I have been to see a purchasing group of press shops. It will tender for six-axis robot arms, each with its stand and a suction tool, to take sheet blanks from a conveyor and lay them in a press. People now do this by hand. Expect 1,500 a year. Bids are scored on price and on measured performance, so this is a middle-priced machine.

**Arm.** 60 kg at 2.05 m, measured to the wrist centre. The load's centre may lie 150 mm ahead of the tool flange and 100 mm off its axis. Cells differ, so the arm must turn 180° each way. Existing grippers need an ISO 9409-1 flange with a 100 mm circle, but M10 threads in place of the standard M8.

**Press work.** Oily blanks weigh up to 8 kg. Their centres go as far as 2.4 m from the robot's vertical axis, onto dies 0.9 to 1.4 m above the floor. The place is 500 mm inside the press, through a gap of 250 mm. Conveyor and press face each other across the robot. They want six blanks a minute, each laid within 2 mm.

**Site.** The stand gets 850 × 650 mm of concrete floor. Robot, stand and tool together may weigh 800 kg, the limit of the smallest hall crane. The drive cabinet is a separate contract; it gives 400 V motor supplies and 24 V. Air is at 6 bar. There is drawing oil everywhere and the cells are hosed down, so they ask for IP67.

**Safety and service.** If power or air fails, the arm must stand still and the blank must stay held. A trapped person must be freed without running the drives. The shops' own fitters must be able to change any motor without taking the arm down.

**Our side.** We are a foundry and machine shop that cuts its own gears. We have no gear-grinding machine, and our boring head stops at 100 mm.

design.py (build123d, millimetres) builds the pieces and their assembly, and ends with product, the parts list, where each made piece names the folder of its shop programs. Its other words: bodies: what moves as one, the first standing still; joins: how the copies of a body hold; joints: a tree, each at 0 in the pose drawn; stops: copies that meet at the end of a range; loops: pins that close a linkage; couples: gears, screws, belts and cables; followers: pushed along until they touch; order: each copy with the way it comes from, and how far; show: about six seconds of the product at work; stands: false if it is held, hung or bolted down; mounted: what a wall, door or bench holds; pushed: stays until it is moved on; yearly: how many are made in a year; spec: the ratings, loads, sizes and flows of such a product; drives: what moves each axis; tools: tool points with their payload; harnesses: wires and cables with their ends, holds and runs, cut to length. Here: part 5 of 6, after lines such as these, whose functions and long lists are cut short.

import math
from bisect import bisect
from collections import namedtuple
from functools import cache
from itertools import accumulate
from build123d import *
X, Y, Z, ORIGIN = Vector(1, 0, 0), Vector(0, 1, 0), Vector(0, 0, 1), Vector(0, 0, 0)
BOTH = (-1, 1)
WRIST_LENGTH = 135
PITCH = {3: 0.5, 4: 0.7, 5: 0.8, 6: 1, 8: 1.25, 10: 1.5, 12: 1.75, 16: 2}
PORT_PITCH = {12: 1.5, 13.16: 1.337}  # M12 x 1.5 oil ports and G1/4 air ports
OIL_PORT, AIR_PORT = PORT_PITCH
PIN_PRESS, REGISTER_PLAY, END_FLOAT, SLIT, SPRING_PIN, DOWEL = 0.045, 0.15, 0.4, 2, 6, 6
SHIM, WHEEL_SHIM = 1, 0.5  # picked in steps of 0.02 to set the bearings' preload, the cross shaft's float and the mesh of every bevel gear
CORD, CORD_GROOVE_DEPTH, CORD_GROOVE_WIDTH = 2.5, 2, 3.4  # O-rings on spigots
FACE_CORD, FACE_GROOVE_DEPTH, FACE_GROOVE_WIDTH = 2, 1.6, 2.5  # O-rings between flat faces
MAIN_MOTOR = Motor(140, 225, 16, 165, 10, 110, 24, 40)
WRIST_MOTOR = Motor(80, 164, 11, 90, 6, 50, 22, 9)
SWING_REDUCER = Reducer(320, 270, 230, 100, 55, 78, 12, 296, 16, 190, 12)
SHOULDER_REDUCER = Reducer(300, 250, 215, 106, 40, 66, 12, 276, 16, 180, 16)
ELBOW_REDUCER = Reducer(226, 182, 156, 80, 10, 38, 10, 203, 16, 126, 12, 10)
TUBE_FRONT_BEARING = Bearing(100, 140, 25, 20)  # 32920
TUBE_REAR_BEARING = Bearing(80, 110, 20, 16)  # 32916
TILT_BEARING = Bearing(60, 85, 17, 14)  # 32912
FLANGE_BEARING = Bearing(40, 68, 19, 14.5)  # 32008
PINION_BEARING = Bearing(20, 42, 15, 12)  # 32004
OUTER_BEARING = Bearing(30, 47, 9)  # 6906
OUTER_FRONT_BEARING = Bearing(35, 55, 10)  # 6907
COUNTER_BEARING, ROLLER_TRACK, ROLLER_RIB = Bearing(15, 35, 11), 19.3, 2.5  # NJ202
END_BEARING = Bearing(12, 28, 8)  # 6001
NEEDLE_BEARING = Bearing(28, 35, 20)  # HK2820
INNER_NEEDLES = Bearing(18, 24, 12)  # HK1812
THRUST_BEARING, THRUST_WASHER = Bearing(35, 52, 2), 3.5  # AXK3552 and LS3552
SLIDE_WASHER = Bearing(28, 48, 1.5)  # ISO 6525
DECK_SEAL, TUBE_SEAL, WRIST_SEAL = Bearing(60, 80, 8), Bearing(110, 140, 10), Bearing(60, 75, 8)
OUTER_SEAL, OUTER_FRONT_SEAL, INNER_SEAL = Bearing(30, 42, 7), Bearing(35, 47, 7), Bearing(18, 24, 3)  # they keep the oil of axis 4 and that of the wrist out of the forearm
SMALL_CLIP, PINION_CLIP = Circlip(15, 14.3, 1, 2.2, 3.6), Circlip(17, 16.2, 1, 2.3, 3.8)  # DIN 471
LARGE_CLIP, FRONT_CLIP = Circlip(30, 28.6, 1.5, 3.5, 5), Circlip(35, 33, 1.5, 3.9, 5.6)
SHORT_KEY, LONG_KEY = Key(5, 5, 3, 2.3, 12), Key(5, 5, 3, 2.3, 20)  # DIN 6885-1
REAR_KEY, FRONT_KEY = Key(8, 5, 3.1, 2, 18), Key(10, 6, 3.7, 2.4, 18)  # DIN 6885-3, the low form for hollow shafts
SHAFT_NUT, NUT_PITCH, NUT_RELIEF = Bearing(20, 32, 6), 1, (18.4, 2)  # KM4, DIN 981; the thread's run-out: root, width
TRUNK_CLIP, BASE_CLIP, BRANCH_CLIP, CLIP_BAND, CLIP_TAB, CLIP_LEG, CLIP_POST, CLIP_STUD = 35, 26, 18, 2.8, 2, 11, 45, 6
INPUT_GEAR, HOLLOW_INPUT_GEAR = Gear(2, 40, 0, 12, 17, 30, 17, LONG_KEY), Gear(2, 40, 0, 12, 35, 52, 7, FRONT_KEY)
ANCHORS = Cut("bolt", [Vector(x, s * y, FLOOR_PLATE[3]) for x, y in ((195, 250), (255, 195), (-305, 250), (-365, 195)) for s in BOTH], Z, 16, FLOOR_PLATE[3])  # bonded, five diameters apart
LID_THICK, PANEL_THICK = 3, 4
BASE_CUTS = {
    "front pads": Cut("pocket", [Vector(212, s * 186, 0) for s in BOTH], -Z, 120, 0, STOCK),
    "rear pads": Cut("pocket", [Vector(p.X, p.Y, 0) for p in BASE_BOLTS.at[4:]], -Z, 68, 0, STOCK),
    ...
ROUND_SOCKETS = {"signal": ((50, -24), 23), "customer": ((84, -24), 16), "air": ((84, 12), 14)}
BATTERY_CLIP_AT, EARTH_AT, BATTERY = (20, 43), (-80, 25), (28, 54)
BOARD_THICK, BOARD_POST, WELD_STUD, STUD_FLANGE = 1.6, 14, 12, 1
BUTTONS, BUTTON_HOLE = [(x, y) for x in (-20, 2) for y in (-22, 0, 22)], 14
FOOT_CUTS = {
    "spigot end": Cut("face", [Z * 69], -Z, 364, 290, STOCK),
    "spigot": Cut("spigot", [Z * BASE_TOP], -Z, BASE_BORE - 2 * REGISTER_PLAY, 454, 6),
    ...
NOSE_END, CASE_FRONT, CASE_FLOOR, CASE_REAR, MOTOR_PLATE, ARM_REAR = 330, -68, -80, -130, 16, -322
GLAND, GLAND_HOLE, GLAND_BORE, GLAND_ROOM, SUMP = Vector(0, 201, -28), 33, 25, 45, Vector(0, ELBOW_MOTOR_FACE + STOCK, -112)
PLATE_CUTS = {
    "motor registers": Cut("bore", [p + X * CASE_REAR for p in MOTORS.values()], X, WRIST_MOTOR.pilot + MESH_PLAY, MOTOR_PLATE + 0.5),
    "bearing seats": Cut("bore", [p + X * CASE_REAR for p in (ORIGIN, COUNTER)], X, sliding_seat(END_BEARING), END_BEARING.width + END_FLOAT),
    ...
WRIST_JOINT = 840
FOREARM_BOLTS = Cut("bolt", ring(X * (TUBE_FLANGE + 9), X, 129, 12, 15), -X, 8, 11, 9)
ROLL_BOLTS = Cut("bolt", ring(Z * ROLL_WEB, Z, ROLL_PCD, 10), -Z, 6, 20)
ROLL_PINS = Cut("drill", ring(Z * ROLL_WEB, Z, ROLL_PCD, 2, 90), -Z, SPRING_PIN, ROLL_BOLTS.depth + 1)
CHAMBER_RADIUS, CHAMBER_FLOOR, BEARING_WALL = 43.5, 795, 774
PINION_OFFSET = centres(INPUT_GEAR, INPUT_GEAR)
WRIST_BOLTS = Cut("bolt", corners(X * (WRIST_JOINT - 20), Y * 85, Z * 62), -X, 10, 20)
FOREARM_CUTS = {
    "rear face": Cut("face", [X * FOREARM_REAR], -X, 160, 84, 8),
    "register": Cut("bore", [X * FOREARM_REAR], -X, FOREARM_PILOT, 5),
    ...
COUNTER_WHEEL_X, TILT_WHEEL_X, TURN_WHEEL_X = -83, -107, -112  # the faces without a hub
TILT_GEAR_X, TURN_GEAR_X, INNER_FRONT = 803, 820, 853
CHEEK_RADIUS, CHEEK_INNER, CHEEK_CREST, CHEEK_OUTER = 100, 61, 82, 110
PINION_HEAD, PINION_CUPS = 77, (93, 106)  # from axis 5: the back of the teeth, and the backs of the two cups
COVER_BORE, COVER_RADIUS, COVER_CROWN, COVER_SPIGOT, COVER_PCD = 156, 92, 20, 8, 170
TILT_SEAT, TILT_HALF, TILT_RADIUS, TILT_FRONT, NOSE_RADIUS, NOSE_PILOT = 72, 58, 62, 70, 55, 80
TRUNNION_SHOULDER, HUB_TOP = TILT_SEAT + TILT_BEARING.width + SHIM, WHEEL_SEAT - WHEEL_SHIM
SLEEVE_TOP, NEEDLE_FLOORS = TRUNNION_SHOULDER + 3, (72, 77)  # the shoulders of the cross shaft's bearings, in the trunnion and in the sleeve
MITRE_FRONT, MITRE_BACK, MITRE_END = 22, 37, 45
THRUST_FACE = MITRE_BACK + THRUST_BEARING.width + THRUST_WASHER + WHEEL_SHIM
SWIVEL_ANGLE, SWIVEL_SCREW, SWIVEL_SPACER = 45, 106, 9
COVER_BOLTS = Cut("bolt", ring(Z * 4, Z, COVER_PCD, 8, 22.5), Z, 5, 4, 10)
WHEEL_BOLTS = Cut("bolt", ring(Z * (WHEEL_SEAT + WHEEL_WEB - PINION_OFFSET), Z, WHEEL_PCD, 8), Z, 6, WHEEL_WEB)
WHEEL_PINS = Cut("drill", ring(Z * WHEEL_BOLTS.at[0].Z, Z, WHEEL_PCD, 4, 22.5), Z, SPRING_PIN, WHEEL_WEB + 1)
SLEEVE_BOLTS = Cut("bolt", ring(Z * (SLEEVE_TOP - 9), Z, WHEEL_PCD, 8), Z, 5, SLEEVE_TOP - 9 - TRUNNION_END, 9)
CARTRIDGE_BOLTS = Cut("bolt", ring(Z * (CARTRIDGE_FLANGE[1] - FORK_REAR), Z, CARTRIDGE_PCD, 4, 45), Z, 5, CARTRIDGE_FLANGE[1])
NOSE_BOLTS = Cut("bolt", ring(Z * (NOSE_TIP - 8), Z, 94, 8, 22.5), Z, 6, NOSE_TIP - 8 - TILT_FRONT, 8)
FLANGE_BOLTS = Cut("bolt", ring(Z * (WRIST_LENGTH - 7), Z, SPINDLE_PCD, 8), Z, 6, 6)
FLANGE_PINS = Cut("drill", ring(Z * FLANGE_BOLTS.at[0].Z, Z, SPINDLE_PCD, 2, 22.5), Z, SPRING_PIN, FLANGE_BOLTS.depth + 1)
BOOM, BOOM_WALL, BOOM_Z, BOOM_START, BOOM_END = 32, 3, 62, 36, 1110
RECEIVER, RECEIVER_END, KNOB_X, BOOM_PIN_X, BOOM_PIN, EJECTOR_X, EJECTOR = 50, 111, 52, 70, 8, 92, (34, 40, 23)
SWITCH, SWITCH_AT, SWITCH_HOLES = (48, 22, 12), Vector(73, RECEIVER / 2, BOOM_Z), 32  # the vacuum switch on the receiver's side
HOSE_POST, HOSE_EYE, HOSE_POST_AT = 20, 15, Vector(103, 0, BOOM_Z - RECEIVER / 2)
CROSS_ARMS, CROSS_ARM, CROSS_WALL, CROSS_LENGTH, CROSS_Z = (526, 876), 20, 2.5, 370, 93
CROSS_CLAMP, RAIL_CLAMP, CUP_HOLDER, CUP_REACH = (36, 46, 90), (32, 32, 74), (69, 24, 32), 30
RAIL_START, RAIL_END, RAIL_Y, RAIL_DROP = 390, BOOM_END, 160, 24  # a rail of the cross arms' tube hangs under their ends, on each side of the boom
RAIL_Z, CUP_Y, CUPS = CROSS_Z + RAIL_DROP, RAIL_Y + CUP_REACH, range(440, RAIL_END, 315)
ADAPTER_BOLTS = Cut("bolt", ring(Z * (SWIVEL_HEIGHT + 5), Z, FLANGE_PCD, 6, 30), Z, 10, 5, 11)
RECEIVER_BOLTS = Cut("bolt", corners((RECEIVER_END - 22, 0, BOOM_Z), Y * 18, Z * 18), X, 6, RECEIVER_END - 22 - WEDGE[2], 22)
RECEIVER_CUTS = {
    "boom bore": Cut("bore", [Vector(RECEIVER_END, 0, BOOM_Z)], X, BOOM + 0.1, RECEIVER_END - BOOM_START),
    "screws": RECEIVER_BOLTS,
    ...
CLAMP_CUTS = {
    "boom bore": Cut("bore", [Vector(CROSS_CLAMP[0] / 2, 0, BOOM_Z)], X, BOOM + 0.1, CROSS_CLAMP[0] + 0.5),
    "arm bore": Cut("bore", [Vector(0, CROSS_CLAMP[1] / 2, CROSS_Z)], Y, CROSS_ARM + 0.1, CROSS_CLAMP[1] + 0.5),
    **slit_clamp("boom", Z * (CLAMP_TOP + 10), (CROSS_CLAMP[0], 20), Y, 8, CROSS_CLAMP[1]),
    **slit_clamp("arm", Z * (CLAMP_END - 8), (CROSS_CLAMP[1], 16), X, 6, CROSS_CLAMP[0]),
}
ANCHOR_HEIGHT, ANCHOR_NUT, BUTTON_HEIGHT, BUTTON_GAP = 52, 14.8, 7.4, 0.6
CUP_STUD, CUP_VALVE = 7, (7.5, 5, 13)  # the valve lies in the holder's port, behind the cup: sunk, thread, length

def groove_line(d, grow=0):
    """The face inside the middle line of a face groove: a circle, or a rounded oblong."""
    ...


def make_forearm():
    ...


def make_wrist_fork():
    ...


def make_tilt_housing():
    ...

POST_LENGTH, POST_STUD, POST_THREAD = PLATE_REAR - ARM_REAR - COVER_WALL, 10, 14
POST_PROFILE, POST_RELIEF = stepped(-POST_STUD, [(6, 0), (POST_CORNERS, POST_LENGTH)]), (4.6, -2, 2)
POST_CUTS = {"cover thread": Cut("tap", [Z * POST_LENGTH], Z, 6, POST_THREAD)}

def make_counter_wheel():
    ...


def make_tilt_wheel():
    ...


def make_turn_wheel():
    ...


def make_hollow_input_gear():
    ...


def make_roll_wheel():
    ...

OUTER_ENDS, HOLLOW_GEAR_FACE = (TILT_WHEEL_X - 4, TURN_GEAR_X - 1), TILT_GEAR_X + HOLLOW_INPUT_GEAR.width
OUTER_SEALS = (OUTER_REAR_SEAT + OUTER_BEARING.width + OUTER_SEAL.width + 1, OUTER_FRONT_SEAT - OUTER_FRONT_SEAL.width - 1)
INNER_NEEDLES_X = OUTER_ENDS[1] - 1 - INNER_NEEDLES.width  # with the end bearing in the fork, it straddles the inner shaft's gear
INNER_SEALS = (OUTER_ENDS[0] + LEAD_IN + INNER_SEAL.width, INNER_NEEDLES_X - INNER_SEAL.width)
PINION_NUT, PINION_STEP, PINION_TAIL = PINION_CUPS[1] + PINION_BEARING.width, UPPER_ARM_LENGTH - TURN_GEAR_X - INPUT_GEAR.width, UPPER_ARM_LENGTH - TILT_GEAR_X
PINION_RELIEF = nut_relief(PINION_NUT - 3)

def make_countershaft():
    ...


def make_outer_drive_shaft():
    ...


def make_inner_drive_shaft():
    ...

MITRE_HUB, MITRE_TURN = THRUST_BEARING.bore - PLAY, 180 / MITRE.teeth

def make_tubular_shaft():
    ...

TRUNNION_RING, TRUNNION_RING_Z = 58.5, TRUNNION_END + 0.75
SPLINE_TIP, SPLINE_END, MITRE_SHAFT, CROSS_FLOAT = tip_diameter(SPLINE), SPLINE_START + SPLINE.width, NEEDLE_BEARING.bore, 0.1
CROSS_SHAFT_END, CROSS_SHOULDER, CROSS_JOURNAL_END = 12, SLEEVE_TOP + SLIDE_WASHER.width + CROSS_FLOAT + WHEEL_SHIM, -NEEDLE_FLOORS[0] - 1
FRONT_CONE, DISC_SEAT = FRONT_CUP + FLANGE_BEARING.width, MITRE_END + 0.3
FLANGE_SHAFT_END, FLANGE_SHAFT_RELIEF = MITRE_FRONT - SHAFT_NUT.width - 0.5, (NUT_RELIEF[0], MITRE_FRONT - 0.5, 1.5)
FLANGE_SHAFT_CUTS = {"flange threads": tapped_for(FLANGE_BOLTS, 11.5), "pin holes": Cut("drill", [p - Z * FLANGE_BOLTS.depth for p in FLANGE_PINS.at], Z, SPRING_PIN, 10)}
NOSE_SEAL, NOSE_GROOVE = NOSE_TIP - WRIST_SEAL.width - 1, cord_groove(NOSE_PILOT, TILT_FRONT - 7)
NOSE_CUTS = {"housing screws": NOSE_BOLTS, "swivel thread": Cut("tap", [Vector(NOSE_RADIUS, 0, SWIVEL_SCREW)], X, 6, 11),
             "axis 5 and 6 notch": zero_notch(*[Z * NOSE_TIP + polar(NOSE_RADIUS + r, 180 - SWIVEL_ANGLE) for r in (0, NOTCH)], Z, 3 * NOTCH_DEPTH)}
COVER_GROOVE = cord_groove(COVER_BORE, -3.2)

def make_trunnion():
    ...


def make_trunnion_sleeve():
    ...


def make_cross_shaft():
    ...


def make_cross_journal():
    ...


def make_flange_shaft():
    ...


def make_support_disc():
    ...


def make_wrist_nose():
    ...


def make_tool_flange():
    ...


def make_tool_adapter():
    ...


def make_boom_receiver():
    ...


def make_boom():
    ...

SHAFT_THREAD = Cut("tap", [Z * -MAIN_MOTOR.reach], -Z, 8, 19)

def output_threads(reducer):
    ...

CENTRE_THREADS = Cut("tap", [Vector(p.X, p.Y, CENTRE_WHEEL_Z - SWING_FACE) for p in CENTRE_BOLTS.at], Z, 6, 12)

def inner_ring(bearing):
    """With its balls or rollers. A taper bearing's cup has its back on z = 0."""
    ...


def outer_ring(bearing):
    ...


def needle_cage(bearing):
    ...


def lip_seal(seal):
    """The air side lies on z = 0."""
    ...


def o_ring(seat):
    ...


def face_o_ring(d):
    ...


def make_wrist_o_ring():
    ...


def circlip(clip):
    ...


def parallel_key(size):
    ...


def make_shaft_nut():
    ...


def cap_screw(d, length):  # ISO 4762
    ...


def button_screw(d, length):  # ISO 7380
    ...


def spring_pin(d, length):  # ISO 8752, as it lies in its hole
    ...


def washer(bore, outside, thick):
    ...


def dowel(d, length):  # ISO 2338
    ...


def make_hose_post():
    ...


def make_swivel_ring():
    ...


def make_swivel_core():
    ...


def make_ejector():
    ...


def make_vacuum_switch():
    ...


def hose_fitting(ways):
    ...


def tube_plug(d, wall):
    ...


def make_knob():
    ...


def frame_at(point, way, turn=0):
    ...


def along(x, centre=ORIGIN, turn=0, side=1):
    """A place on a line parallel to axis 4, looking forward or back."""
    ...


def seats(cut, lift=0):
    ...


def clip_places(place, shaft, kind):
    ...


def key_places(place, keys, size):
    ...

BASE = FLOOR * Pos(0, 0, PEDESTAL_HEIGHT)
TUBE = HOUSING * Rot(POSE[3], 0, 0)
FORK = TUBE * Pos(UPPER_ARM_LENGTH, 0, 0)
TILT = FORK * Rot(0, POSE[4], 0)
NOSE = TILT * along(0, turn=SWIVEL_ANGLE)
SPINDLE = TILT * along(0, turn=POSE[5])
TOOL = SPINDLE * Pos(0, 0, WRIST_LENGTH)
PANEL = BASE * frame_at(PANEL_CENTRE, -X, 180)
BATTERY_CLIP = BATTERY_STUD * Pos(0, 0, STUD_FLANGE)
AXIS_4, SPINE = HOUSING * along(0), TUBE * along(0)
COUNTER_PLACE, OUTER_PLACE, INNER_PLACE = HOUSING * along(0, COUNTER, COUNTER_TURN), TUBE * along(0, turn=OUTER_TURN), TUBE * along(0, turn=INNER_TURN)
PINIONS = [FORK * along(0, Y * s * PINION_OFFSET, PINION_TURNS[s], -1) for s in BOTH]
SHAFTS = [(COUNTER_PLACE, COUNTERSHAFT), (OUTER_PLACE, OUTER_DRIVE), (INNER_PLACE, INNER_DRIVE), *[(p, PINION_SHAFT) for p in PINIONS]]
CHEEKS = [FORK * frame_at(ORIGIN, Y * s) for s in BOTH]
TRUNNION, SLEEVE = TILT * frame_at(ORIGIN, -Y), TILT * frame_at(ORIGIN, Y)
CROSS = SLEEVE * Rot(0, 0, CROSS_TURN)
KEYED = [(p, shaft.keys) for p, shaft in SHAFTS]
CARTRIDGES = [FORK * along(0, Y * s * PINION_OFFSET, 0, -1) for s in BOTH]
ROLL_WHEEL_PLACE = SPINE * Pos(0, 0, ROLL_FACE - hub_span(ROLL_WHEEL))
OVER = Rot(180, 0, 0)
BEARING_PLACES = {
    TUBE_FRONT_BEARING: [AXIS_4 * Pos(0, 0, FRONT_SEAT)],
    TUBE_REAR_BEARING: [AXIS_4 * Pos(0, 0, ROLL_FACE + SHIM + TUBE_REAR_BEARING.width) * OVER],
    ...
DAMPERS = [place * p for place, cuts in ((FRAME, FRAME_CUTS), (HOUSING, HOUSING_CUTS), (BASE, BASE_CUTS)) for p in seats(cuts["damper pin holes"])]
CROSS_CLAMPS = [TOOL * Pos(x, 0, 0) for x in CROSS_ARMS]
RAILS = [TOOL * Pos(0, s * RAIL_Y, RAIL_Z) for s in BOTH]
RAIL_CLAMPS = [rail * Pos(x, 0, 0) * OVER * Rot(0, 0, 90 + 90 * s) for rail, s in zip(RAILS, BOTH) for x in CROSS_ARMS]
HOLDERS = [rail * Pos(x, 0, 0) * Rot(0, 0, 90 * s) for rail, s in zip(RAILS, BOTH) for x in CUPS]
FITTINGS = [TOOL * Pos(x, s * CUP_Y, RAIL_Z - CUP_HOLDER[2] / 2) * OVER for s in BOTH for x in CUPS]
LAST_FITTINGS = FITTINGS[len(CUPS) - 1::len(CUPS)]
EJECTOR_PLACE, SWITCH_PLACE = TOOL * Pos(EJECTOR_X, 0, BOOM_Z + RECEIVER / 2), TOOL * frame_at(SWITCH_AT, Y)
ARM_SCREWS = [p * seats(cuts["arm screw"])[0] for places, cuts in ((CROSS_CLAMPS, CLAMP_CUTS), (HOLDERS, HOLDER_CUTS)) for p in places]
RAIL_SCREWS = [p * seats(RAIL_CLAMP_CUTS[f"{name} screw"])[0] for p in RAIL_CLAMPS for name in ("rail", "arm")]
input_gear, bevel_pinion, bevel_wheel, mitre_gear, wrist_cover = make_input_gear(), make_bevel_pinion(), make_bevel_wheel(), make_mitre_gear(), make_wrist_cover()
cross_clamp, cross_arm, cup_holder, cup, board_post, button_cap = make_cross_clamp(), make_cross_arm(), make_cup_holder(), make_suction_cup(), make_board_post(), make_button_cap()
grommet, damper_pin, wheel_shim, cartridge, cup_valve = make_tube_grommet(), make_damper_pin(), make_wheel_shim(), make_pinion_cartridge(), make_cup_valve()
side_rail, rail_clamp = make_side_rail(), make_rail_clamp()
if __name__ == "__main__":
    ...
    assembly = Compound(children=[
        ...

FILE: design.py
        *[p * outer_ring(TILT_BEARING) for p in BEARING_PLACES[TILT_BEARING]],  # Tilt bearing outer ring
        *[p * inner_ring(TILT_BEARING) for p in BEARING_PLACES[TILT_BEARING]],  # Tilt bearing inner ring
        *[p * outer_ring(FLANGE_BEARING) for p in BEARING_PLACES[FLANGE_BEARING]],  # Flange bearing outer ring
        *[p * inner_ring(FLANGE_BEARING) for p in BEARING_PLACES[FLANGE_BEARING]],  # Flange bearing inner ring
        AXIS_4 * Pos(0, 0, NOSE_END) * OVER * lip_seal(TUBE_SEAL),  # Tube seal-1
        SPINE * make_tubular_shaft(),  # Tubular shaft-1
        ROLL_WHEEL_PLACE * make_roll_wheel(),  # Roll wheel-1
        *[ROLL_WHEEL_PLACE * p * cap_screw(6, 30) for p in seats(ROLL_BOLTS)],  # Roll wheel screw
        *[ROLL_WHEEL_PLACE * p * spring_pin(SPRING_PIN, 28) for p in seats(ROLL_PINS)],  # Roll wheel pin
        COUNTER_PLACE * make_countershaft(),  # Countershaft-1
        COUNTER_PLACE * Pos(0, 0, COUNTER_WHEEL_X) * OVER * make_counter_wheel(),  # Counter wheel-1
        OUTER_PLACE * make_outer_drive_shaft(),  # Outer drive shaft-1
        TUBE * along(OUTER_SEALS[0], side=-1) * lip_seal(OUTER_SEAL),  # Outer shaft seal-1
        TUBE * along(OUTER_SEALS[1]) * lip_seal(OUTER_FRONT_SEAL),  # Front shaft seal-1
        SPINE * Pos(0, 0, INNER_NEEDLES_X) * needle_cage(INNER_NEEDLES),  # Inner shaft needle bearing-1
        SPINE * Pos(0, 0, CHAMBER_FLOOR) * washer(HOLLOW_INPUT_GEAR.bore + 0.1, 45, SHIM),  # Gear shim-1
        *[TUBE * along(x, side=s) * lip_seal(INNER_SEAL) for x, s in zip(INNER_SEALS, BOTH)],  # Inner shaft seal
        OUTER_PLACE * Pos(0, 0, TILT_WHEEL_X) * make_tilt_wheel(),  # Tilt wheel-1
        OUTER_PLACE * Pos(0, 0, HOLLOW_GEAR_FACE) * OVER * make_hollow_input_gear(),  # Hollow input gear-1
        INNER_PLACE * make_inner_drive_shaft(),  # Inner drive shaft-1
        INNER_PLACE * Pos(0, 0, TURN_WHEEL_X) * OVER * make_turn_wheel(),  # Turn wheel-1
        PINIONS[0] * Pos(0, 0, PINION_TAIL) * OVER * input_gear,  # Input gear-1
        PINIONS[1] * Pos(0, 0, PINION_STEP) * input_gear,  # Input gear-2
        INNER_PLACE * Pos(0, 0, TURN_GEAR_X) * input_gear,  # Input gear-3
        *[p * parallel_key(SHORT_KEY) for shaft in KEYED for p in key_places(*shaft, SHORT_KEY)],  # Short key
        *[p * parallel_key(LONG_KEY) for shaft in KEYED for p in key_places(*shaft, LONG_KEY)],  # Long key
        *[p * parallel_key(REAR_KEY) for shaft in KEYED for p in key_places(*shaft, REAR_KEY)],  # Rear key
        *[p * parallel_key(FRONT_KEY) for shaft in KEYED for p in key_places(*shaft, FRONT_KEY)],  # Front key
        *[p * circlip(SMALL_CLIP) for shaft in SHAFTS for p in clip_places(*shaft, SMALL_CLIP)],  # Small circlip
        *[p * circlip(LARGE_CLIP) for shaft in SHAFTS for p in clip_places(*shaft, LARGE_CLIP)],  # Large circlip
        *[p * circlip(PINION_CLIP) for shaft in SHAFTS for p in clip_places(*shaft, PINION_CLIP)],  # Pinion circlip
        *[p * circlip(FRONT_CLIP) for shaft in SHAFTS for p in clip_places(*shaft, FRONT_CLIP)],  # Front circlip
        TUBE * make_forearm(),  # Forearm-1
        *[TUBE * p * cap_screw(8, 25) for p in seats(FOREARM_BOLTS)],  # Forearm screw
        TUBE * Pos(WRIST_JOINT - FACE_GROOVE_DEPTH + FACE_CORD / 2, 0, 0) * make_wrist_o_ring(),  # Wrist O-ring-1
        *[TUBE * p * dowel(DOWEL, 16) for p in seats(FOREARM_CUTS["dowels"], -10)],  # Wrist dowel
        *[TUBE * p * cap_screw(10, 40) for p in seats(WRIST_BOLTS)],  # Wrist screw
        FORK * make_wrist_fork(),  # Wrist fork-1
        *[p * bevel_pinion for p in PINIONS],  # Bevel pinion
        *[p * Pos(0, 0, PINION_HEAD) * washer(PINION_BEARING.bore + 0.1, 28, SHIM) for p in PINIONS],  # Pinion shim
        *[p * cartridge for p in CARTRIDGES],  # Pinion cartridge
        *[p * q * button_screw(5, 16) for p in CARTRIDGES for q in seats(CARTRIDGE_BOLTS)],  # Cartridge screw
        *[p * make_shaft_nut() for p in [*(q * Pos(0, 0, PINION_NUT) for q in PINIONS), SPINDLE * Pos(0, 0, MITRE_FRONT) * OVER]],  # Shaft nut
        *[p * Pos(0, 0, PINION_OFFSET) * bevel_wheel for p in (TRUNNION, CROSS)],  # Bevel wheel
        *[p * Pos(0, 0, HUB_TOP) * wheel_shim for p in (TRUNNION, CROSS)],  # Wheel shim
        *[p * Pos(0, 0, TRUNNION_SHOULDER - SHIM) * washer(TILT_BEARING.bore + 0.1, 75, SHIM) for p in (TRUNNION, SLEEVE)],  # Trunnion shim
        *[p * Pos(0, 0, TRUNNION_RING_Z) * face_o_ring(TRUNNION_RING) for p in (TRUNNION, SLEEVE)],  # Trunnion O-ring
        *[p * lip_seal(WRIST_SEAL) for p in [*(q * Pos(0, 0, CHEEK_INNER + 1) for q in CHEEKS), SPINDLE * Pos(0, 0, NOSE_SEAL + WRIST_SEAL.width) * OVER]],  # Wrist seal
        *[p * Pos(0, 0, CHEEK_OUTER) * wrist_cover for p in CHEEKS],  # Wrist cover
        *[p * Pos(0, 0, CHEEK_OUTER + COVER_GROOVE[1] + COVER_GROOVE[2] / 2) * o_ring(COVER_BORE) for p in CHEEKS],  # Cover O-ring
        *[p * q * cap_screw(5, 12) for p in CHEEKS for q in seats(COVER_BOLTS, CHEEK_OUTER)],  # Wrist cover screw
        TILT * make_tilt_housing(),  # Tilt housing-1
        TRUNNION * make_trunnion(),  # Trunnion-1
        *[TRUNNION * p * cap_screw(6, 70) for p in seats(WHEEL_BOLTS, PINION_OFFSET)],  # Trunnion screw
        *[TRUNNION * p * spring_pin(SPRING_PIN, 70) for p in seats(WHEEL_PINS, PINION_OFFSET)],  # Trunnion pin
        SLEEVE * make_trunnion_sleeve(),  # Trunnion sleeve-1
        *[SLEEVE * p * cap_screw(5, 40) for p in seats(SLEEVE_BOLTS)],  # Sleeve screw
        *[p * Pos(0, 0, z - NEEDLE_BEARING.width) * needle_cage(NEEDLE_BEARING) for p, z in zip((TRUNNION, SLEEVE), NEEDLE_FLOORS)],  # Needle bearing
        SLEEVE * Pos(0, 0, MITRE_BACK) * needle_cage(THRUST_BEARING),  # Thrust bearing-1

        SLEEVE * Pos(0, 0, MITRE_BACK + THRUST_BEARING.width) * washer(THRUST_BEARING.bore + 0.1, THRUST_BEARING.outside, THRUST_WASHER),  # Thrust washer-1
        SLEEVE * Pos(0, 0, THRUST_FACE - WHEEL_SHIM) * washer(36.1, 45, WHEEL_SHIM),  # Thrust shim-1
        SLEEVE * Pos(0, 0, SLEEVE_TOP) * washer(SLIDE_WASHER.bore + 0.2, SLIDE_WASHER.outside, SLIDE_WASHER.width),  # Slide washer-1
        CROSS * Pos(0, 0, CROSS_SHOULDER - WHEEL_SHIM) * washer(MITRE_SHAFT + 0.1, 40, WHEEL_SHIM),  # Float shim-1
        CROSS * make_cross_shaft(),  # Cross shaft-1
        *[CROSS * p * cap_screw(6, 14) for p in seats(WHEEL_BOLTS, PINION_OFFSET)],  # Bevel wheel screw
        *[p * spring_pin(SPRING_PIN, 14) for p in [*(CROSS * q for q in seats(WHEEL_PINS, PINION_OFFSET)), *(SPINDLE * q for q in seats(FLANGE_PINS))]],  # Hub pin
        *[p * Rot(0, 0, -MITRE_TURN) * mitre_gear for p in (CROSS, SPINDLE)],  # Mitre gear
        CROSS * make_cross_journal(),  # Cross journal-1
        CROSS * Pos(0, 0, CROSS_JOURNAL_END) * OVER * cap_screw(10, 100),  # Mitre screw-1
        SPINDLE * Pos(0, 0, MITRE_END) * washer(MITRE_SHAFT + 0.1, 40, SHIM),  # Mitre shim-1
        SPINDLE * Pos(0, 0, FRONT_CONE) * washer(FLANGE_BEARING.bore + 0.1, 50, SHIM),  # Flange shim-1
        NOSE * make_wrist_nose(),  # Wrist nose-1
        NOSE * Pos(0, 0, NOSE_GROOVE[1] + NOSE_GROOVE[2] / 2) * o_ring(NOSE_PILOT),  # Nose O-ring-1
        *[NOSE * p * cap_screw(6, 50) for p in seats(NOSE_BOLTS)],  # Nose screw
        SPINDLE * make_support_disc(),  # Support disc-1
        SPINDLE * make_flange_shaft(),  # Flange shaft-1
        SPINDLE * make_tool_flange(),  # Tool flange-1
        *[SPINDLE * p * cap_screw(6, 16) for p in seats(FLANGE_BOLTS)],  # Flange screw
        NOSE * Pos(0, 0, WRIST_LENGTH) * make_swivel_ring(),  # Swivel ring-1
        NOSE * seats(NOSE_CUTS["swivel thread"])[0] * washer(6.4, 12, SWIVEL_SPACER),  # Swivel spacer-1
        NOSE * seats(NOSE_CUTS["swivel thread"], SWIVEL_SPACER + 2)[0] * button_screw(6, 20),  # Swivel screw-1
        TOOL * make_swivel_core(),  # Swivel core-1
        TOOL * make_tool_adapter(),  # Tool adapter-1
        *[TOOL * p * cap_screw(10, 40) for p in seats(ADAPTER_BOLTS)],  # Tool screw
        TOOL * make_boom_receiver(),  # Boom receiver-1
        *[TOOL * p * cap_screw(6, 80) for p in seats(RECEIVER_BOLTS)],  # Receiver screw
        TOOL * along(0, Z * BOOM_Z) * make_boom(),  # Boom-1
        TOOL * seats(RECEIVER_CUTS["pin hole"])[0] * spring_pin(BOOM_PIN, RECEIVER),  # Boom pin-1
        TOOL * along(BOOM_END, Z * BOOM_Z) * tube_plug(BOOM, BOOM_WALL),  # Boom plug-1
        TOOL * Pos(KNOB_X, 0, BOOM_Z + BOOM / 2 + 16) * make_knob(),  # Boom knob-1
        EJECTOR_PLACE * make_ejector(),  # Ejector-1
        *[TOOL * p * cap_screw(5, 30) for p in seats(RECEIVER_CUTS["ejector threads"], EJECTOR[2])],  # Ejector screw
        SWITCH_PLACE * make_vacuum_switch(),  # Vacuum switch-1
        *[TOOL * p * cap_screw(3, 16) for p in seats(RECEIVER_CUTS["switch threads"], SWITCH[2])],  # Switch screw
        TOOL * Pos(HOSE_POST_AT) * OVER * make_hose_post(),  # Hose post-1
        *[p * cross_clamp for p in CROSS_CLAMPS],  # Cross clamp
        *[p * seats(CLAMP_CUTS["boom screw"])[0] * cap_screw(8, 30) for p in CROSS_CLAMPS],  # Boom clamp screw
        *[TOOL * frame_at(Vector(x, 0, CROSS_Z), Y) * cross_arm for x in CROSS_ARMS],  # Cross arm
        *[TOOL * frame_at(Vector(x, s * CROSS_LENGTH / 2, CROSS_Z), Y * s) * tube_plug(CROSS_ARM, CROSS_WALL) for x in CROSS_ARMS for s in BOTH],  # Arm plug
        *[p * rail_clamp for p in RAIL_CLAMPS],  # Rail clamp
        *[p * cap_screw(6, 25) for p in RAIL_SCREWS],  # Rail clamp screw
        *[p * along(0) * side_rail for p in RAILS],  # Side rail
        *[p * along(x, side=s) * tube_plug(CROSS_ARM, CROSS_WALL) for p in RAILS for x, s in zip((RAIL_START, RAIL_END), BOTH)],  # Rail plug
        *[p * cup_holder for p in HOLDERS],  # Cup holder
        *[p * cap_screw(6, 25) for p in ARM_SCREWS],  # Arm clamp screw
        *[p * Pos(CUP_REACH, 0, CUP_HOLDER[2] / 2 - CUP_VALVE[0]) * cup_valve for p in HOLDERS],  # Cup valve
        *[p * Pos(CUP_REACH, 0, CUP_HOLDER[2] / 2) * cup for p in HOLDERS],  # Suction cup
        *[p * hose_fitting(((-1, 0), (1, 0))) for p in FITTINGS if p not in LAST_FITTINGS],  # Branch fitting
        *[p * hose_fitting(((-1, 0),)) for p in LAST_FITTINGS],  # Elbow fitting
    ])


# ---- Parts list ----
ORANGE, GREY, BLACK_STEEL = "#c8501e paint", "#c9ccd0 paint", "blackened steel"
IRON, CAST_ALUMINIUM, ALUMINIUM = "ductile iron", "aluminium A356", "aluminium 6061-T6"  # the iron is GJS-500-7, and the A356 castings are heat treated to T6
MILD_STEEL, C45, ALLOY_STEEL, GEAR_STEEL = "mild steel S235", "steel C45", "alloy steel 42CrMo4", "case-hardening steel 16MnCr5"


def made(material, finish, *names):
    return {name: {"folder": name.lower().replace(" ", "_"), "material": material, "finish": finish} for name in names}


def bought(what, material, finish, grams=None, *threads, **more):
    return {"bought": what, "material": material, "finish": finish, **({"grams": grams} if grams else {}), **({"threads": list(threads)} if threads else {}), **more}


def thread(male, d, start, end, pitch=None):
    return {"male": male, "d": d, "pitch": pitch or PITCH[d], "from": [0, 0, start], "to": [0, 0, end]}


def threads(cut):
    return [{"male": False, "d": cut.d, "pitch": PITCH[cut.d], "from": list(p), "to": list(p - cut.way * cut.depth)} for p in cut.at]


def motor_pieces(name, what, grams, *rotor_threads):
    shares = {"housing": (0.2, "aluminium", ORANGE), "stator": (0.42, "electrical steel and copper", "copper"), "rotor": (0.21, "steel and magnets", "steel"),
              "brake": (0.155, "steel and copper", BLACK_STEEL), "resolver": (0.01, "steel and copper", "zinc steel")}
    return {f"{name} {part}": bought(what, material, finish, round(share * grams), *rotor_threads * (part == "rotor")) for part, (share, material, finish) in shares.items()}


def reducer_pieces(name, reducer, what, case, output, gear, *gear_threads):
    return {f"{name} reducer case": bought(what, "steel", ORANGE, case), f"{name} reducer output": bought(what, "steel", ORANGE, output, *threads(output_threads(reducer))),
            f"{name} reducer input": bought(what, "steel", "steel", gear, *gear_threads), f"{name} reducer O-ring": o_ring_piece(reducer.body)}


def o_ring_piece(seat):
    return bought(f"ORING {seat - 2 * CORD_GROOVE_DEPTH}x{CORD}", "rubber NBR", "black rubber")


def face_ring_piece(cut):
    bore = round(groove_line(cut.d).outer_wire().length / math.pi - FACE_CORD)
    return bought(f"O-ring {bore} x {FACE_CORD}, laid in an oblong groove" if isinstance(cut.d, tuple) else f"ORING {bore}x{FACE_CORD}", "rubber NBR", "black rubber")


def bulkhead_pieces(name, what, d, pitch, thick=PANEL_THICK, material="brass", finish="nickel"):
    return {name: bought(f"{what}, with its sealing ring", material, finish, None, thread(True, d, 0, -thick - 8, pitch)),
            f"{name} nut": bought(f"hex lock nut M{d}x{pitch}", material, finish, None, thread(False, d, 0, -4, pitch))}


BEARINGS = {"Front tube": ("taper roller bearing 32920", TUBE_FRONT_BEARING), "Rear tube": ("taper roller bearing 32916", TUBE_REAR_BEARING),
            "Tilt": ("taper roller bearing 32912", TILT_BEARING), "Flange": ("taper roller bearing 32008", FLANGE_BEARING),
            "Pinion": ("taper roller bearing 32004", PINION_BEARING), "Drive shaft": ("ball bearing 6906", OUTER_BEARING), "Front shaft": ("ball bearing 6907", OUTER_FRONT_BEARING),
            "Countershaft": ("cylindrical roller bearing NJ202", COUNTER_BEARING), "End": ("open ball bearing 6001", END_BEARING)}
# Cap screws are class 12.9 and torqued. Every screw, post and plain nut is set with thread locker, which also seals it; it is no piece here
FASTENERS = {
    "Anchor nut": "ISO4032 M16", "Anchor washer": "ISO7089 M16", "Base washer": "ISO7089 M16", "Base screw": "ISO4762 M16x60", "Panel screw": "ISO7380 M5x12", "Socket screw": "ISO4762 M4x8",
    "Long clip screw": "ISO4762 M6x12", "Lid screw": "ISO7380 M5x12", "Board screw": "ISO4762 M3x8", "Clip screw": "ISO4762 M6x8", "Foot screw": "ISO4762 M12x40",
    "Swing output screw": "ISO4762 M12x40", "Swing case screw": "ISO4762 M12x40", "Centre wheel screw": "ISO4762 M6x20", "Main motor screw": "ISO4762 M10x30",
    "Pinion screw": "ISO7380 M8x16", "Bracket screw": "ISO4762 M10x20", "Shoulder case screw": "ISO4762 M12x45", "Shoulder output screw": "ISO4762 M12x40",
    "Elbow output screw": "ISO4762 M10x35", "Hatch screw": "ISO4762 M6x16", "Elbow case screw": "ISO4762 M10x40", "Elbow motor screw": "ISO4762 M8x30",
    "Plate dowel": "ISO2338 6x16", "Plate screw": "ISO4762 M6x20", "Wrist motor screw": "ISO4762 M6x20", "Rear cover screw": "ISO7380 M6x16", "Shelf screw": "ISO4762 M8x20",
    "Valve screw": "ISO4762 M5x25", "Roll wheel screw": "ISO4762 M6x30", "Forearm screw": "ISO4762 M8x25", "Wrist dowel": "ISO2338 6x16", "Wrist screw": "ISO4762 M10x40",
    "Wrist cover screw": "ISO4762 M5x12", "Trunnion screw": "ISO4762 M6x70", "Sleeve screw": "ISO4762 M5x40", "Bevel wheel screw": "ISO4762 M6x14", "Mitre screw": "ISO4762 M10x100",
    "Nose screw": "ISO4762 M6x50", "Flange screw": "ISO4762 M6x16", "Swivel screw": "ISO7380 M6x20", "Tool screw": "ISO4762 M10x40", "Receiver screw": "ISO4762 M6x80",
    "Tilt motor screw": "ISO4762 M6x20", "Switch screw": "ISO4762 M3x16",
    "Cartridge screw": "ISO7380 M5x16", "Ejector screw": "ISO4762 M5x30", "Boom clamp screw": "ISO4762 M8x30", "Arm clamp screw": "ISO4762 M6x25", "Rail clamp screw": "ISO4762 M6x25"}
SWING_RATIO, SHOULDER_RATIO, ELBOW_RATIO = 35, 163, 161
PIECES = {
    **made(MILD_STEEL, GREY, "Floor plate", "Column", "Rib", "Top plate"),
    **made(IRON, ORANGE, "Base", "Gearbox foot", "Frame", "Lower arm", "Tubular shaft", "Tilt housing"),
    **made(CAST_ALUMINIUM, ORANGE, "Arm housing", "Forearm", "Wrist fork", "Wrist cover"),
    **made(ALUMINIUM, ORANGE, "Motor plate"),
    **made(MILD_STEEL, ORANGE, "Connector plate", "Base lid", "Button guard", "Cable bracket", "Harness hatch"),
    **made(MILD_STEEL, "dark grey paint", "Valve shelf"),
    **made(C45, BLACK_STEEL, "Guide bushing", "Cable tube", "Support disc"),
    **made("wear steel 450 HB", BLACK_STEEL, "Stop toggle"),
    **made("steel DC01", "steel", "Wheel shim"),
    **made(C45, ORANGE, "Wrist nose"),
    **made(ALLOY_STEEL, "steel", "Outer drive shaft", "Inner drive shaft", "Trunnion", "Flange shaft", "Pinion cartridge"),
    **made(ALLOY_STEEL, BLACK_STEEL, "Tool flange", "Damper pin", "Cover post"),
    **made(GEAR_STEEL, "steel", "Centre wheel", "Swing pinion", "Roll pinion", "Tilt pinion", "Turn pinion", "Roll wheel", "Countershaft", "Counter wheel", "Tilt wheel", "Turn wheel",
           "Hollow input gear", "Input gear", "Bevel pinion", "Bevel wheel", "Mitre gear", "Cross shaft", "Trunnion sleeve", "Cross journal"),
    **made(ALUMINIUM, "aluminium", "Boom receiver", "Boom", "Cross clamp", "Cross arm", "Cup holder", "Side rail", "Rail clamp"),
    **made(ALUMINIUM, "#35352f paint", "Tool adapter"),
    **made("PC-ABS V0", "#c8501e plastic", "Rear cover"),
    **made("TPU", "#c8501e plastic", "Damper"),
    **made("foam", "black rubber", "Cover gasket"),
    **made("TPU", "black plastic", "Tube grommet"),
    **made("FR4", "green", "Measuring board", "Brake board"),
    **{name: {"bought": what, "finish": ORANGE if "case" in name else BLACK_STEEL} for name, what in FASTENERS.items()},
    **motor_pieces("Main motor", "AC servo motor 400 V 6.6 kW, IP67, 21 N m at 3000 rpm, 16 A, 79 V a 1000 rpm, 5000 rpm at most, with shaft seal, resolver and 24 V spring brake of 42 N m", 16500, *threads(SHAFT_THREAD)),
    **motor_pieces("Elbow motor", "AC servo motor 400 V 3 kW, IP67, 9.5 N m at 3000 rpm, 8 A, 72 V a 1000 rpm, 5000 rpm at most, with shaft seal, resolver and 24 V spring brake of 15 N m", 10000),
    **motor_pieces("Wrist motor", "AC servo motor 400 V 1.25 kW, 4 N m at 3000 rpm, 3 A, 5000 rpm at most, with bearings for a pinion, shaft seal, resolver and 24 V spring brake of 6 N m", 3800),
    **motor_pieces("Tilt motor", "AC servo motor 400 V 2.1 kW, 6.7 N m at 3000 rpm, 5 A, 5000 rpm at most, with bearings for a pinion, shaft seal, resolver and 24 V spring brake of 10 N m", 6000),
    **reducer_pieces("Swing", SWING_REDUCER, f"hollow cycloidal reducer {SWING_RATIO}:1, 1960 N m, with main bearings and seals", 13000, 23500, 1500, *threads(CENTRE_THREADS)),
    **reducer_pieces("Shoulder", SHOULDER_REDUCER, f"cycloidal reducer {SHOULDER_RATIO}:1, 3100 N m, with main bearings and seal", 14000, 24000, 900),
    **reducer_pieces("Elbow", ELBOW_REDUCER, f"cycloidal reducer {ELBOW_RATIO}:1, 1225 N m, with main bearings and seal", 5200, 8200, 600),
    **{f"{name} bearing {part} ring": bought(f"{what}, {b.bore} x {b.outside} x {b.width}", "bearing steel 100Cr6", "ground steel") for name, (what, b) in BEARINGS.items() for part in ("inner", "outer")},
    "Anchor stud": bought("chemical anchor stud M16, the length above the floor", "steel", BLACK_STEEL, None, thread(True, ANCHORS.d, 0, ANCHOR_HEIGHT)),
    "Swivel spacer": bought(f"spacer sleeve 6.4 x 12 x {SWIVEL_SPACER}", "aluminium", "#35352f paint"),
    "Needle bearing": bought("drawn cup needle bearing HK2820, 28 x 35 x 20", "bearing steel 100Cr6", "bright steel", 37),
    "Inner shaft needle bearing": bought("drawn cup needle bearing HK1812, 18 x 24 x 12", "bearing steel 100Cr6", "bright steel", 13),
    "Thrust bearing": bought("needle thrust bearing AXK3552, 35 x 52 x 2", "bearing steel 100Cr6", "bright steel", 10),
    "Thrust washer": bought("hardened raceway washer LS3552, 35 x 52 x 3.5", "bearing steel 100Cr6", "ground steel"),
    "Slide washer": bought("steel-backed PTFE thrust washer ISO 6525, 28 x 48 x 1.5", "steel", "bronze"),
    "Shaft nut": bought("slotted lock nut KM4, DIN 981, M20x1", "steel", BLACK_STEEL, None, thread(False, SHAFT_NUT.bore, 0, SHAFT_NUT.width, NUT_PITCH)),
    **{f"{name} seal": bought(f"rotary shaft seal {s.bore} x {s.outside} x {s.width}, type A, FKM", "rubber FKM", "black rubber")
       for name, s in (("Deck", DECK_SEAL), ("Tube", TUBE_SEAL), ("Wrist", WRIST_SEAL), ("Outer shaft", OUTER_SEAL), ("Front shaft", OUTER_FRONT_SEAL))},
    "Inner shaft seal": bought("rotary shaft seal 18 x 24 x 3, type G", "rubber NBR", "black rubber"),
    "Lid O-ring": face_ring_piece(BASE_CUTS["lid groove"]), "Panel O-ring": face_ring_piece(BASE_CUTS["panel groove"]),
    "Foot O-ring": face_ring_piece(FOOT_CUTS["O-ring groove"]), "Forearm O-ring": face_ring_piece(FOREARM_CUTS["O-ring groove"]),
    "Trunnion O-ring": bought(f"ORING {int(TRUNNION_RING) - FACE_CORD}x{FACE_CORD}", "rubber NBR", "black rubber"), "Nose O-ring": o_ring_piece(NOSE_PILOT),
    "Motor O-ring": o_ring_piece(MAIN_MOTOR.pilot), "Wrist motor O-ring": o_ring_piece(WRIST_MOTOR.pilot), "Cover O-ring": o_ring_piece(COVER_BORE),
    "Wrist O-ring": bought("O-ring 192 x 2, laid in an oval groove", "rubber NBR", "black rubber"),
    **{f"{name} circlip": bought(f"shaft circlip DIN 471 {c.seat} x {c.thick}, groove {c.groove} x {c.thick + 0.1:g}", "spring steel", BLACK_STEEL, flexible=True)
       for name, c in (("Small", SMALL_CLIP), ("Pinion", PINION_CLIP), ("Large", LARGE_CLIP), ("Front", FRONT_CLIP))},
    **{f"{name} key": bought(f"parallel key {form} A {key.width} x {key.height} x {key.length}, steel C45", C45, "bright steel")
       for name, form, key in (("Short", "DIN6885", SHORT_KEY), ("Long", "DIN6885", LONG_KEY), ("Rear", "DIN6885-3", REAR_KEY), ("Front", "DIN6885-3", FRONT_KEY))},
    "Pinion washer": bought("shaft end washer 8.4 x 30 x 2", "steel", "zinc steel"),
    "Rear cover washer": bought("steel washer with bonded sealing face, 6.7 x 19 x 3", "steel", BLACK_STEEL),
    **{f"{name} shim": bought(f"shim ring {size} x {SHIM}, steel, DIN 988", "steel", "bright steel")
       for name, size in (("Tube", "80 x 100"), ("Trunnion", "60 x 75"), ("Mitre", "28 x 40"), ("Flange", "40 x 50"), ("Pinion", "20 x 28"), ("Gear", "35 x 45"))},
    **{f"{name} shim": bought(f"shim ring {size} x {WHEEL_SHIM}, steel, DIN 988", "steel", "bright steel") for name, size in (("Thrust", "36 x 45"), ("Float", "28 x 40"))},
    **{f"{name} pin": bought(f"slotted spring pin ISO 8752 {size}, heavy duty", "spring steel", BLACK_STEEL) for name, size in (("Roll wheel", "6 x 28"), ("Trunnion", "6 x 70"), ("Hub", "6 x 14"), ("Boom", "8 x 50"))},
    **{f"{name} stud": bought(f"weld stud M6 x {WELD_STUD}, ISO 13918 PT, steel 4.8, copper plated", MILD_STEEL, "copper", None, thread(True, 6, 2, WELD_STUD)) for name in ("Earth", "Battery")},
    **{f"{name} nut": bought("serrated flange nut DIN 6923 M6", "steel", "zinc steel", None, thread(False, 6, 0, 6)) for name in ("Earth", "Battery")},
    "Toggle screw": bought("shoulder screw 16 x 40, M12, ISO 7379, 12.9", "steel", BLACK_STEEL, None, thread(True, 12, 0, -18)),
    "Oil plug": bought("screw plug DIN908 M12x1.5 with sealing ring, hexagon socket 6", "steel", "zinc steel", None, thread(True, OIL_PORT, 0, -10.5, PORT_PITCH[OIL_PORT])),
    "Relief valve": bought("gearbox pressure relief valve M12x1.5, 0.3 bar", "brass", "brass", None, thread(True, OIL_PORT, 0, -12, PORT_PITCH[OIL_PORT])),
    **{f"{name} clip": bought(f"cushioned cable clamp {d} mm, long leg, M6", "steel", "zinc steel", grams)
       for name, d, grams in (("Harness", TRUNK_CLIP, 24), ("Battery", BATTERY[0], 20), ("Base", BASE_CLIP, 19), ("Branch", BRANCH_CLIP, 15))},
    "Clip post": bought(f"male-female hexagon standoff M6 x {CLIP_POST}, steel", "steel", "zinc steel", None, thread(True, 6, 0, -CLIP_STUD), thread(False, 6, CLIP_POST, CLIP_POST - 12)),
    "Hose post": bought("screw-in holder M6 for a 6 mm hose", "aluminium", "aluminium", None, thread(True, 6, 0, -CLIP_STUD)),
    "Board post": bought(f"tapped weld stud M3, 5 x {BOARD_POST}, ISO 13918 IT, copper plated", MILD_STEEL, "copper", None, thread(False, 3, -BOARD_POST, 8 - BOARD_POST)),
    "Button cap": bought(f"sealing push-button cap for a {BUTTON_HOLE} mm hole", "silicone", "black rubber"),
    "Battery": bought("lithium battery pack 3.6 V 8.5 Ah, C cell with fuse and lead", "lithium cell", "blue plastic", 55),
    "Power socket": bought("heavy-duty bulkhead socket 16B, IP67 with its gasket and plug, modular, 8 crimp contacts for 40 A and 24 for 16 A, 500 V", "aluminium", "grey paint", 260),
    **bulkhead_pieces("Signal socket", "M23 panel socket, 8 pins, IP67", ROUND_SOCKETS["signal"][1], 1),
    **bulkhead_pieces("Customer socket", "M12 panel socket, 8 pins, 2 A, IP67", ROUND_SOCKETS["customer"][1], 1.5),
    **bulkhead_pieces("Air inlet", "push-in bulkhead fitting for 6 mm tube", ROUND_SOCKETS["air"][1], 1),
    **bulkhead_pieces("Conduit gland", "cable gland M32, IP68, with a drain", GLAND_HOLE - 1, 1.5, MOTOR_PLATE, "PA6", "black plastic"),
    "Gland insert": bought("multiple sealing insert for a gland M32, IP68, 3 holes of 5.7, 12 of 2.5 and 6 of 1.3", "rubber NBR", "black rubber"),
    "Air valve": bought("3/2 solenoid air valve 24 V 2 W, IP67, normally open, on its sub-base with an M12 inlet and an M8 outlet for the tool", "aluminium", "#6d6e74 paint", 850),  # the blank stays held if the power fails
    "Swivel ring": bought("one-way air swivel with four slip rings of 1 A, for a 100 mm tool flange", "aluminium", "#35352f paint", 130),
    "Swivel core": bought("one-way air swivel with four slip rings of 1 A, for a 100 mm tool flange", "aluminium", "#35352f paint", 470),
    "Ejector": bought("compressed-air vacuum ejector with non-return valve, blow-off solenoid valve 24 V 1 W IP67, two outlets and a gauge port", "aluminium", "aluminium", 110),
    "Vacuum switch": bought("electronic vacuum switch 24 V, IP67, PNP, 0 to -1 bar, for 4 mm tube", "PBT-GF30", "black plastic", 25),
    "Cup valve": bought("self-closing vacuum check valve with a bleed, screw-in insert G1/4", "brass", "brass", None, thread(True, AIR_PORT, 0, -CUP_VALVE[1], PORT_PITCH[AIR_PORT])),
    "Boom knob": bought("star knob 32 with stud M8 x 16", "PA6 and steel", "black plastic", 20, thread(True, 8, 0, -16)),
    **{f"{name} plug": bought(f"ribbed tube end plug {CROSS_ARM} x {CROSS_WALL}", "HDPE", "black plastic") for name in ("Arm", "Rail")},
    "Boom plug": bought(f"ribbed tube end plug {BOOM} x {BOOM_WALL}", "HDPE", "black plastic"),
    "Suction cup": bought("bellows suction cup 60 mm, 1.5 folds, nitrile, G1/4 male, 95 N", "brass and nitrile", "black rubber", 44, thread(True, AIR_PORT, 0, -CUP_STUD, PORT_PITCH[AIR_PORT])),
    **{f"{name} fitting": bought(f"push-in {name.lower()} fitting G1/4, 6 mm tube", "brass", "nickel", 24, thread(True, AIR_PORT, 0, -7, PORT_PITCH[AIR_PORT])) for name in ("Branch", "Elbow")},
}
PIECES["Cover post"]["threads"] = [thread(True, 6, POST_RELIEF[1], -POST_STUD), *threads(POST_CUTS["cover thread"])]
PIECES["Bevel pinion"]["threads"] = [thread(True, SHAFT_NUT.bore, PINION_STEP, sum(PINION_RELIEF[1:]), NUT_PITCH)]
PIECES["Flange shaft"]["threads"] = [thread(True, SHAFT_NUT.bore, FLANGE_SHAFT_END, FLANGE_SHAFT_RELIEF[1], NUT_PITCH), *threads(FLANGE_SHAFT_CUTS["flange threads"])]
PIECES["Motor plate"]["threads"] = threads(PLATE_CUTS["post threads"]) + threads(PLATE_CUTS["motor threads"])

# ---- Order of assembly: each step also says which body its copies move with ----
BODIES, JOINS = {"base": []}, []
MOTOR_COPIES = {1: ("Main", 1), 2: ("Main", 2), 3: ("Elbow", 1), 4: ("Wrist", 1), 5: ("Tilt", 1), 6: ("Wrist", 2)}


def point(place, *at):
    return [round(v, 4) for v in (place * Pos(*at or (0, 0, 0))).position]


def heading(place, way):
    return [round(v, 7) for v in (place * Pos(way)).position - place.position]


def each(name, count, first=1):
    return [f"{name}-{k}" for k in range(first, first + count)]


def unit(place, way, travel, **parts):
    """A step that puts parts of several bodies at once."""
    for body, copies in parts.items():
        BODIES.setdefault(body.replace("_", " "), []).extend(copies)
    return {"put": [copy for copies in parts.values() for copy in copies], "from": heading(place, way), "travel": travel}


def put(body, copies, place, way, travel, **joined):
    copies = [copies] if isinstance(copies, str) else copies
    JOINS.extend([copy, other, kind] for kind, other in joined.items() for copy in copies)
    return unit(place, way, travel, **{body: copies})


def led(step, place, *moves):
    """The same step along several straight moves, from its place outward."""
    return {"put": step["put"], "path": [heading(place, move) for move in moves]}


def built(name, place, way, travel, steps):
    """A group that is built aside and then put in."""
    return [{"group": name, "steps": steps}, {"put": [f"@{name}"], "from": heading(place, way), "travel": travel}]


def bearing(name, k, outer, inner, shaft, place, way, travel):
    """A ball bearing, warmed and pushed onto its shaft."""
    JOINS.append([f"{name} bearing inner ring-{k}", shaft, "press"])
    return unit(place, way, travel, **{outer: [f"{name} bearing outer ring-{k}"], inner: [f"{name} bearing inner ring-{k}"]})


def motor_part(axis, part):
    name, k = MOTOR_COPIES[axis]
    return f"{name} motor {part}-{k}"


def motor(body, axis, place, seal, *pinion):
    (name, k), fixed = MOTOR_COPIES[axis], [motor_part(axis, part) for part in ("housing", "stator", "brake", "resolver")]
    return [*built(f"motor {axis}", place, Z, 90, [unit(place, Z, 20, **{body: fixed, f"rotor {axis}": [motor_part(axis, "rotor")]}), put(body, seal, place, -Z, 60), *pinion]),
            put(body, each(f"{name} motor screw", 4, 4 * k - 3), place, Z, 260)]


def reducer(name, case, output, gear, place):
    return [unit(place, Z, 20, **{case: [f"{name} reducer case-1"], output: [f"{name} reducer output-1"], gear: [f"{name} reducer input-1"]}),
            put(case, f"{name} reducer O-ring-1", place, Z, 60)]


def pinion_shaft(k, body):
    """The cartridge is built and preloaded on the bench, and goes into the warmed fork."""
    place, shaft, cartridge = PINIONS[k - 1], f"Bevel pinion-{k}", f"Pinion cartridge-{k}"
    JOINS.append([cartridge, "Wrist fork-1", "press"])
    cups = [put("forearm", cartridge, place, Z, 20), *[put("forearm", f"Pinion bearing outer ring-{i}", place, Z * s, 30, press=cartridge) for i, s in enumerate(BOTH, 2 * k - 1)]]
    return [*built(body, place, Z, 90, [put(body, shaft, place, Z, 20), put(body, f"Pinion shim-{k}", place, Z, 90), put(body, f"Pinion bearing inner ring-{2 * k - 1}", place, Z, 90, press=shaft),
                                        *built(f"cartridge {k}", place, Z, 90, cups), put(body, f"Pinion bearing inner ring-{2 * k}", place, Z, 60, press=shaft), put(body, f"Shaft nut-{k}", place, Z, 50)]),
            put("forearm", each("Cartridge screw", 4, 4 * k - 3), place, Z, 50), put(body, f"Long key-{k + 2}", place, X, 12),
            put(body, f"Input gear-{k}", place, Z, 45, press=shaft), put(body, f"Pinion circlip-{k + 2}", place, Z, 15)]


def dampers(body, casting, first):
    place = DAMPERS[first - 1]
    return [put(body, each("Damper pin", 2, first), place, Z, 130, press=casting), *[put(body, f"Damper-{k}", place, Z, 100, snap=f"Damper pin-{k}") for k in (first, first + 1)]]


def rail(k):
    """It is fitted out on the bench, from its middle to its ends, and pushed onto the cross arms."""
    place, side, tube, count = RAILS[k], BOTH[k], f"Side rail-{k + 1}", len(CUPS)
    holders, clamps = each("Cup holder", count, count * k + 1), each("Rail clamp", 2, 2 * k + 1)
    JOINS.extend([clamp, f"Cross arm-{i}", "clamp"] for i, clamp in enumerate(clamps, 1))
    ends = [step for s, clamp, holder, plug in zip(BOTH, clamps, holders[::count - 1], each("Rail plug", 2, 2 * k + 1))
            for step in (put("flange", clamp, place, X * s, 280, clamp=tube), put("flange", holder, place, X * s, 80, clamp=tube), put("flange", plug, place, X * s, 20, press=tube))]
    screws = each("Rail clamp screw", 4, 4 * k + 1)
    return [*built(f"rail {k + 1}", place, Y * side, 60, [put("flange", tube, place, X, 20), put("flange", holders[1:-1], place, X, 400, clamp=tube), *ends]),
            put("flange", screws[::2], RAIL_CLAMPS[2 * k], Y, 40), put("flange", screws[1::2], RAIL_CLAMPS[2 * k], X, 40)]


def wrist_cover(k):
    place = CHEEKS[k - 1]
    return [*built(f"wrist cover {k}", place, Z, 30, [put("forearm", f"Wrist cover-{k}", place, Z, 20), put("forearm", f"Cover O-ring-{k}", place, -Z, 20)]),
            put("forearm", each("Wrist cover screw", 8, 8 * k - 7), place, Z, 30), put("forearm", f"Oil plug-{k + 6}", place, Z, 20)]


PEDESTAL_STEPS = [
    put("base", each("Anchor stud", 8), BASE, Z, 50),
    *built("pedestal", BASE, Z, 80, [  # MAG fillet welds
        put("base", "Floor plate-1", BASE, Z, 50), put("base", "Column-1", BASE, Z, 50, weld="Floor plate-1"),
        put("base", each("Rib", 4), BASE, Z, 550, weld="Column-1"), put("base", "Top plate-1", BASE, Z, 50, weld="Column-1")]),
    *[led(put("base", each(f"Anchor {part}", 4, first), BASE, Z, 0), BASE, Z * 35, way * 200) for part in ("washer", "nut") for first, way in ((1, X), (5, -X))],
    put("base", each("Guide bushing", 2), BASE, Z, 20)]
JOINS += [[rib_, plate_, "weld"] for rib_ in each("Rib", 4) for plate_ in ("Floor plate-1", "Top plate-1")]
BASE_STEPS = [
    put("base", "Base-1", BASE, Z, 40), put("base", each("Base washer", 6), BASE, Z, 160), put("base", each("Base screw", 6), BASE, Z, 200),
    *dampers("base", "Base-1", 5), put("base", "Panel O-ring-1", PANEL, Z, 20),
    *built("connector plate", PANEL, Z, 60, [
        put("base", "Connector plate-1", PANEL, Z, 20), put("base", ["Earth stud-1", "Battery stud-1"], PANEL, -Z, 20, weld="Connector plate-1"),
        put("base", ["Power socket-1", "Signal socket-1", "Customer socket-1", "Air inlet-1"], PANEL, Z, 30),
        put("base", each("Socket screw", 4), PANEL, Z, 40), put("base", ["Signal socket nut-1", "Customer socket nut-1", "Air inlet nut-1", "Earth nut-1"], PANEL, -Z, 30),
        put("base", "Battery clip-1", PANEL, -Z, 30), put("base", "Battery-1", BATTERY_CLIP, Y, 40, clamp="Battery clip-1"), put("base", "Battery nut-1", PANEL, -Z, 50)]),
    put("base", each("Panel screw", 6), PANEL, Z, 50)]
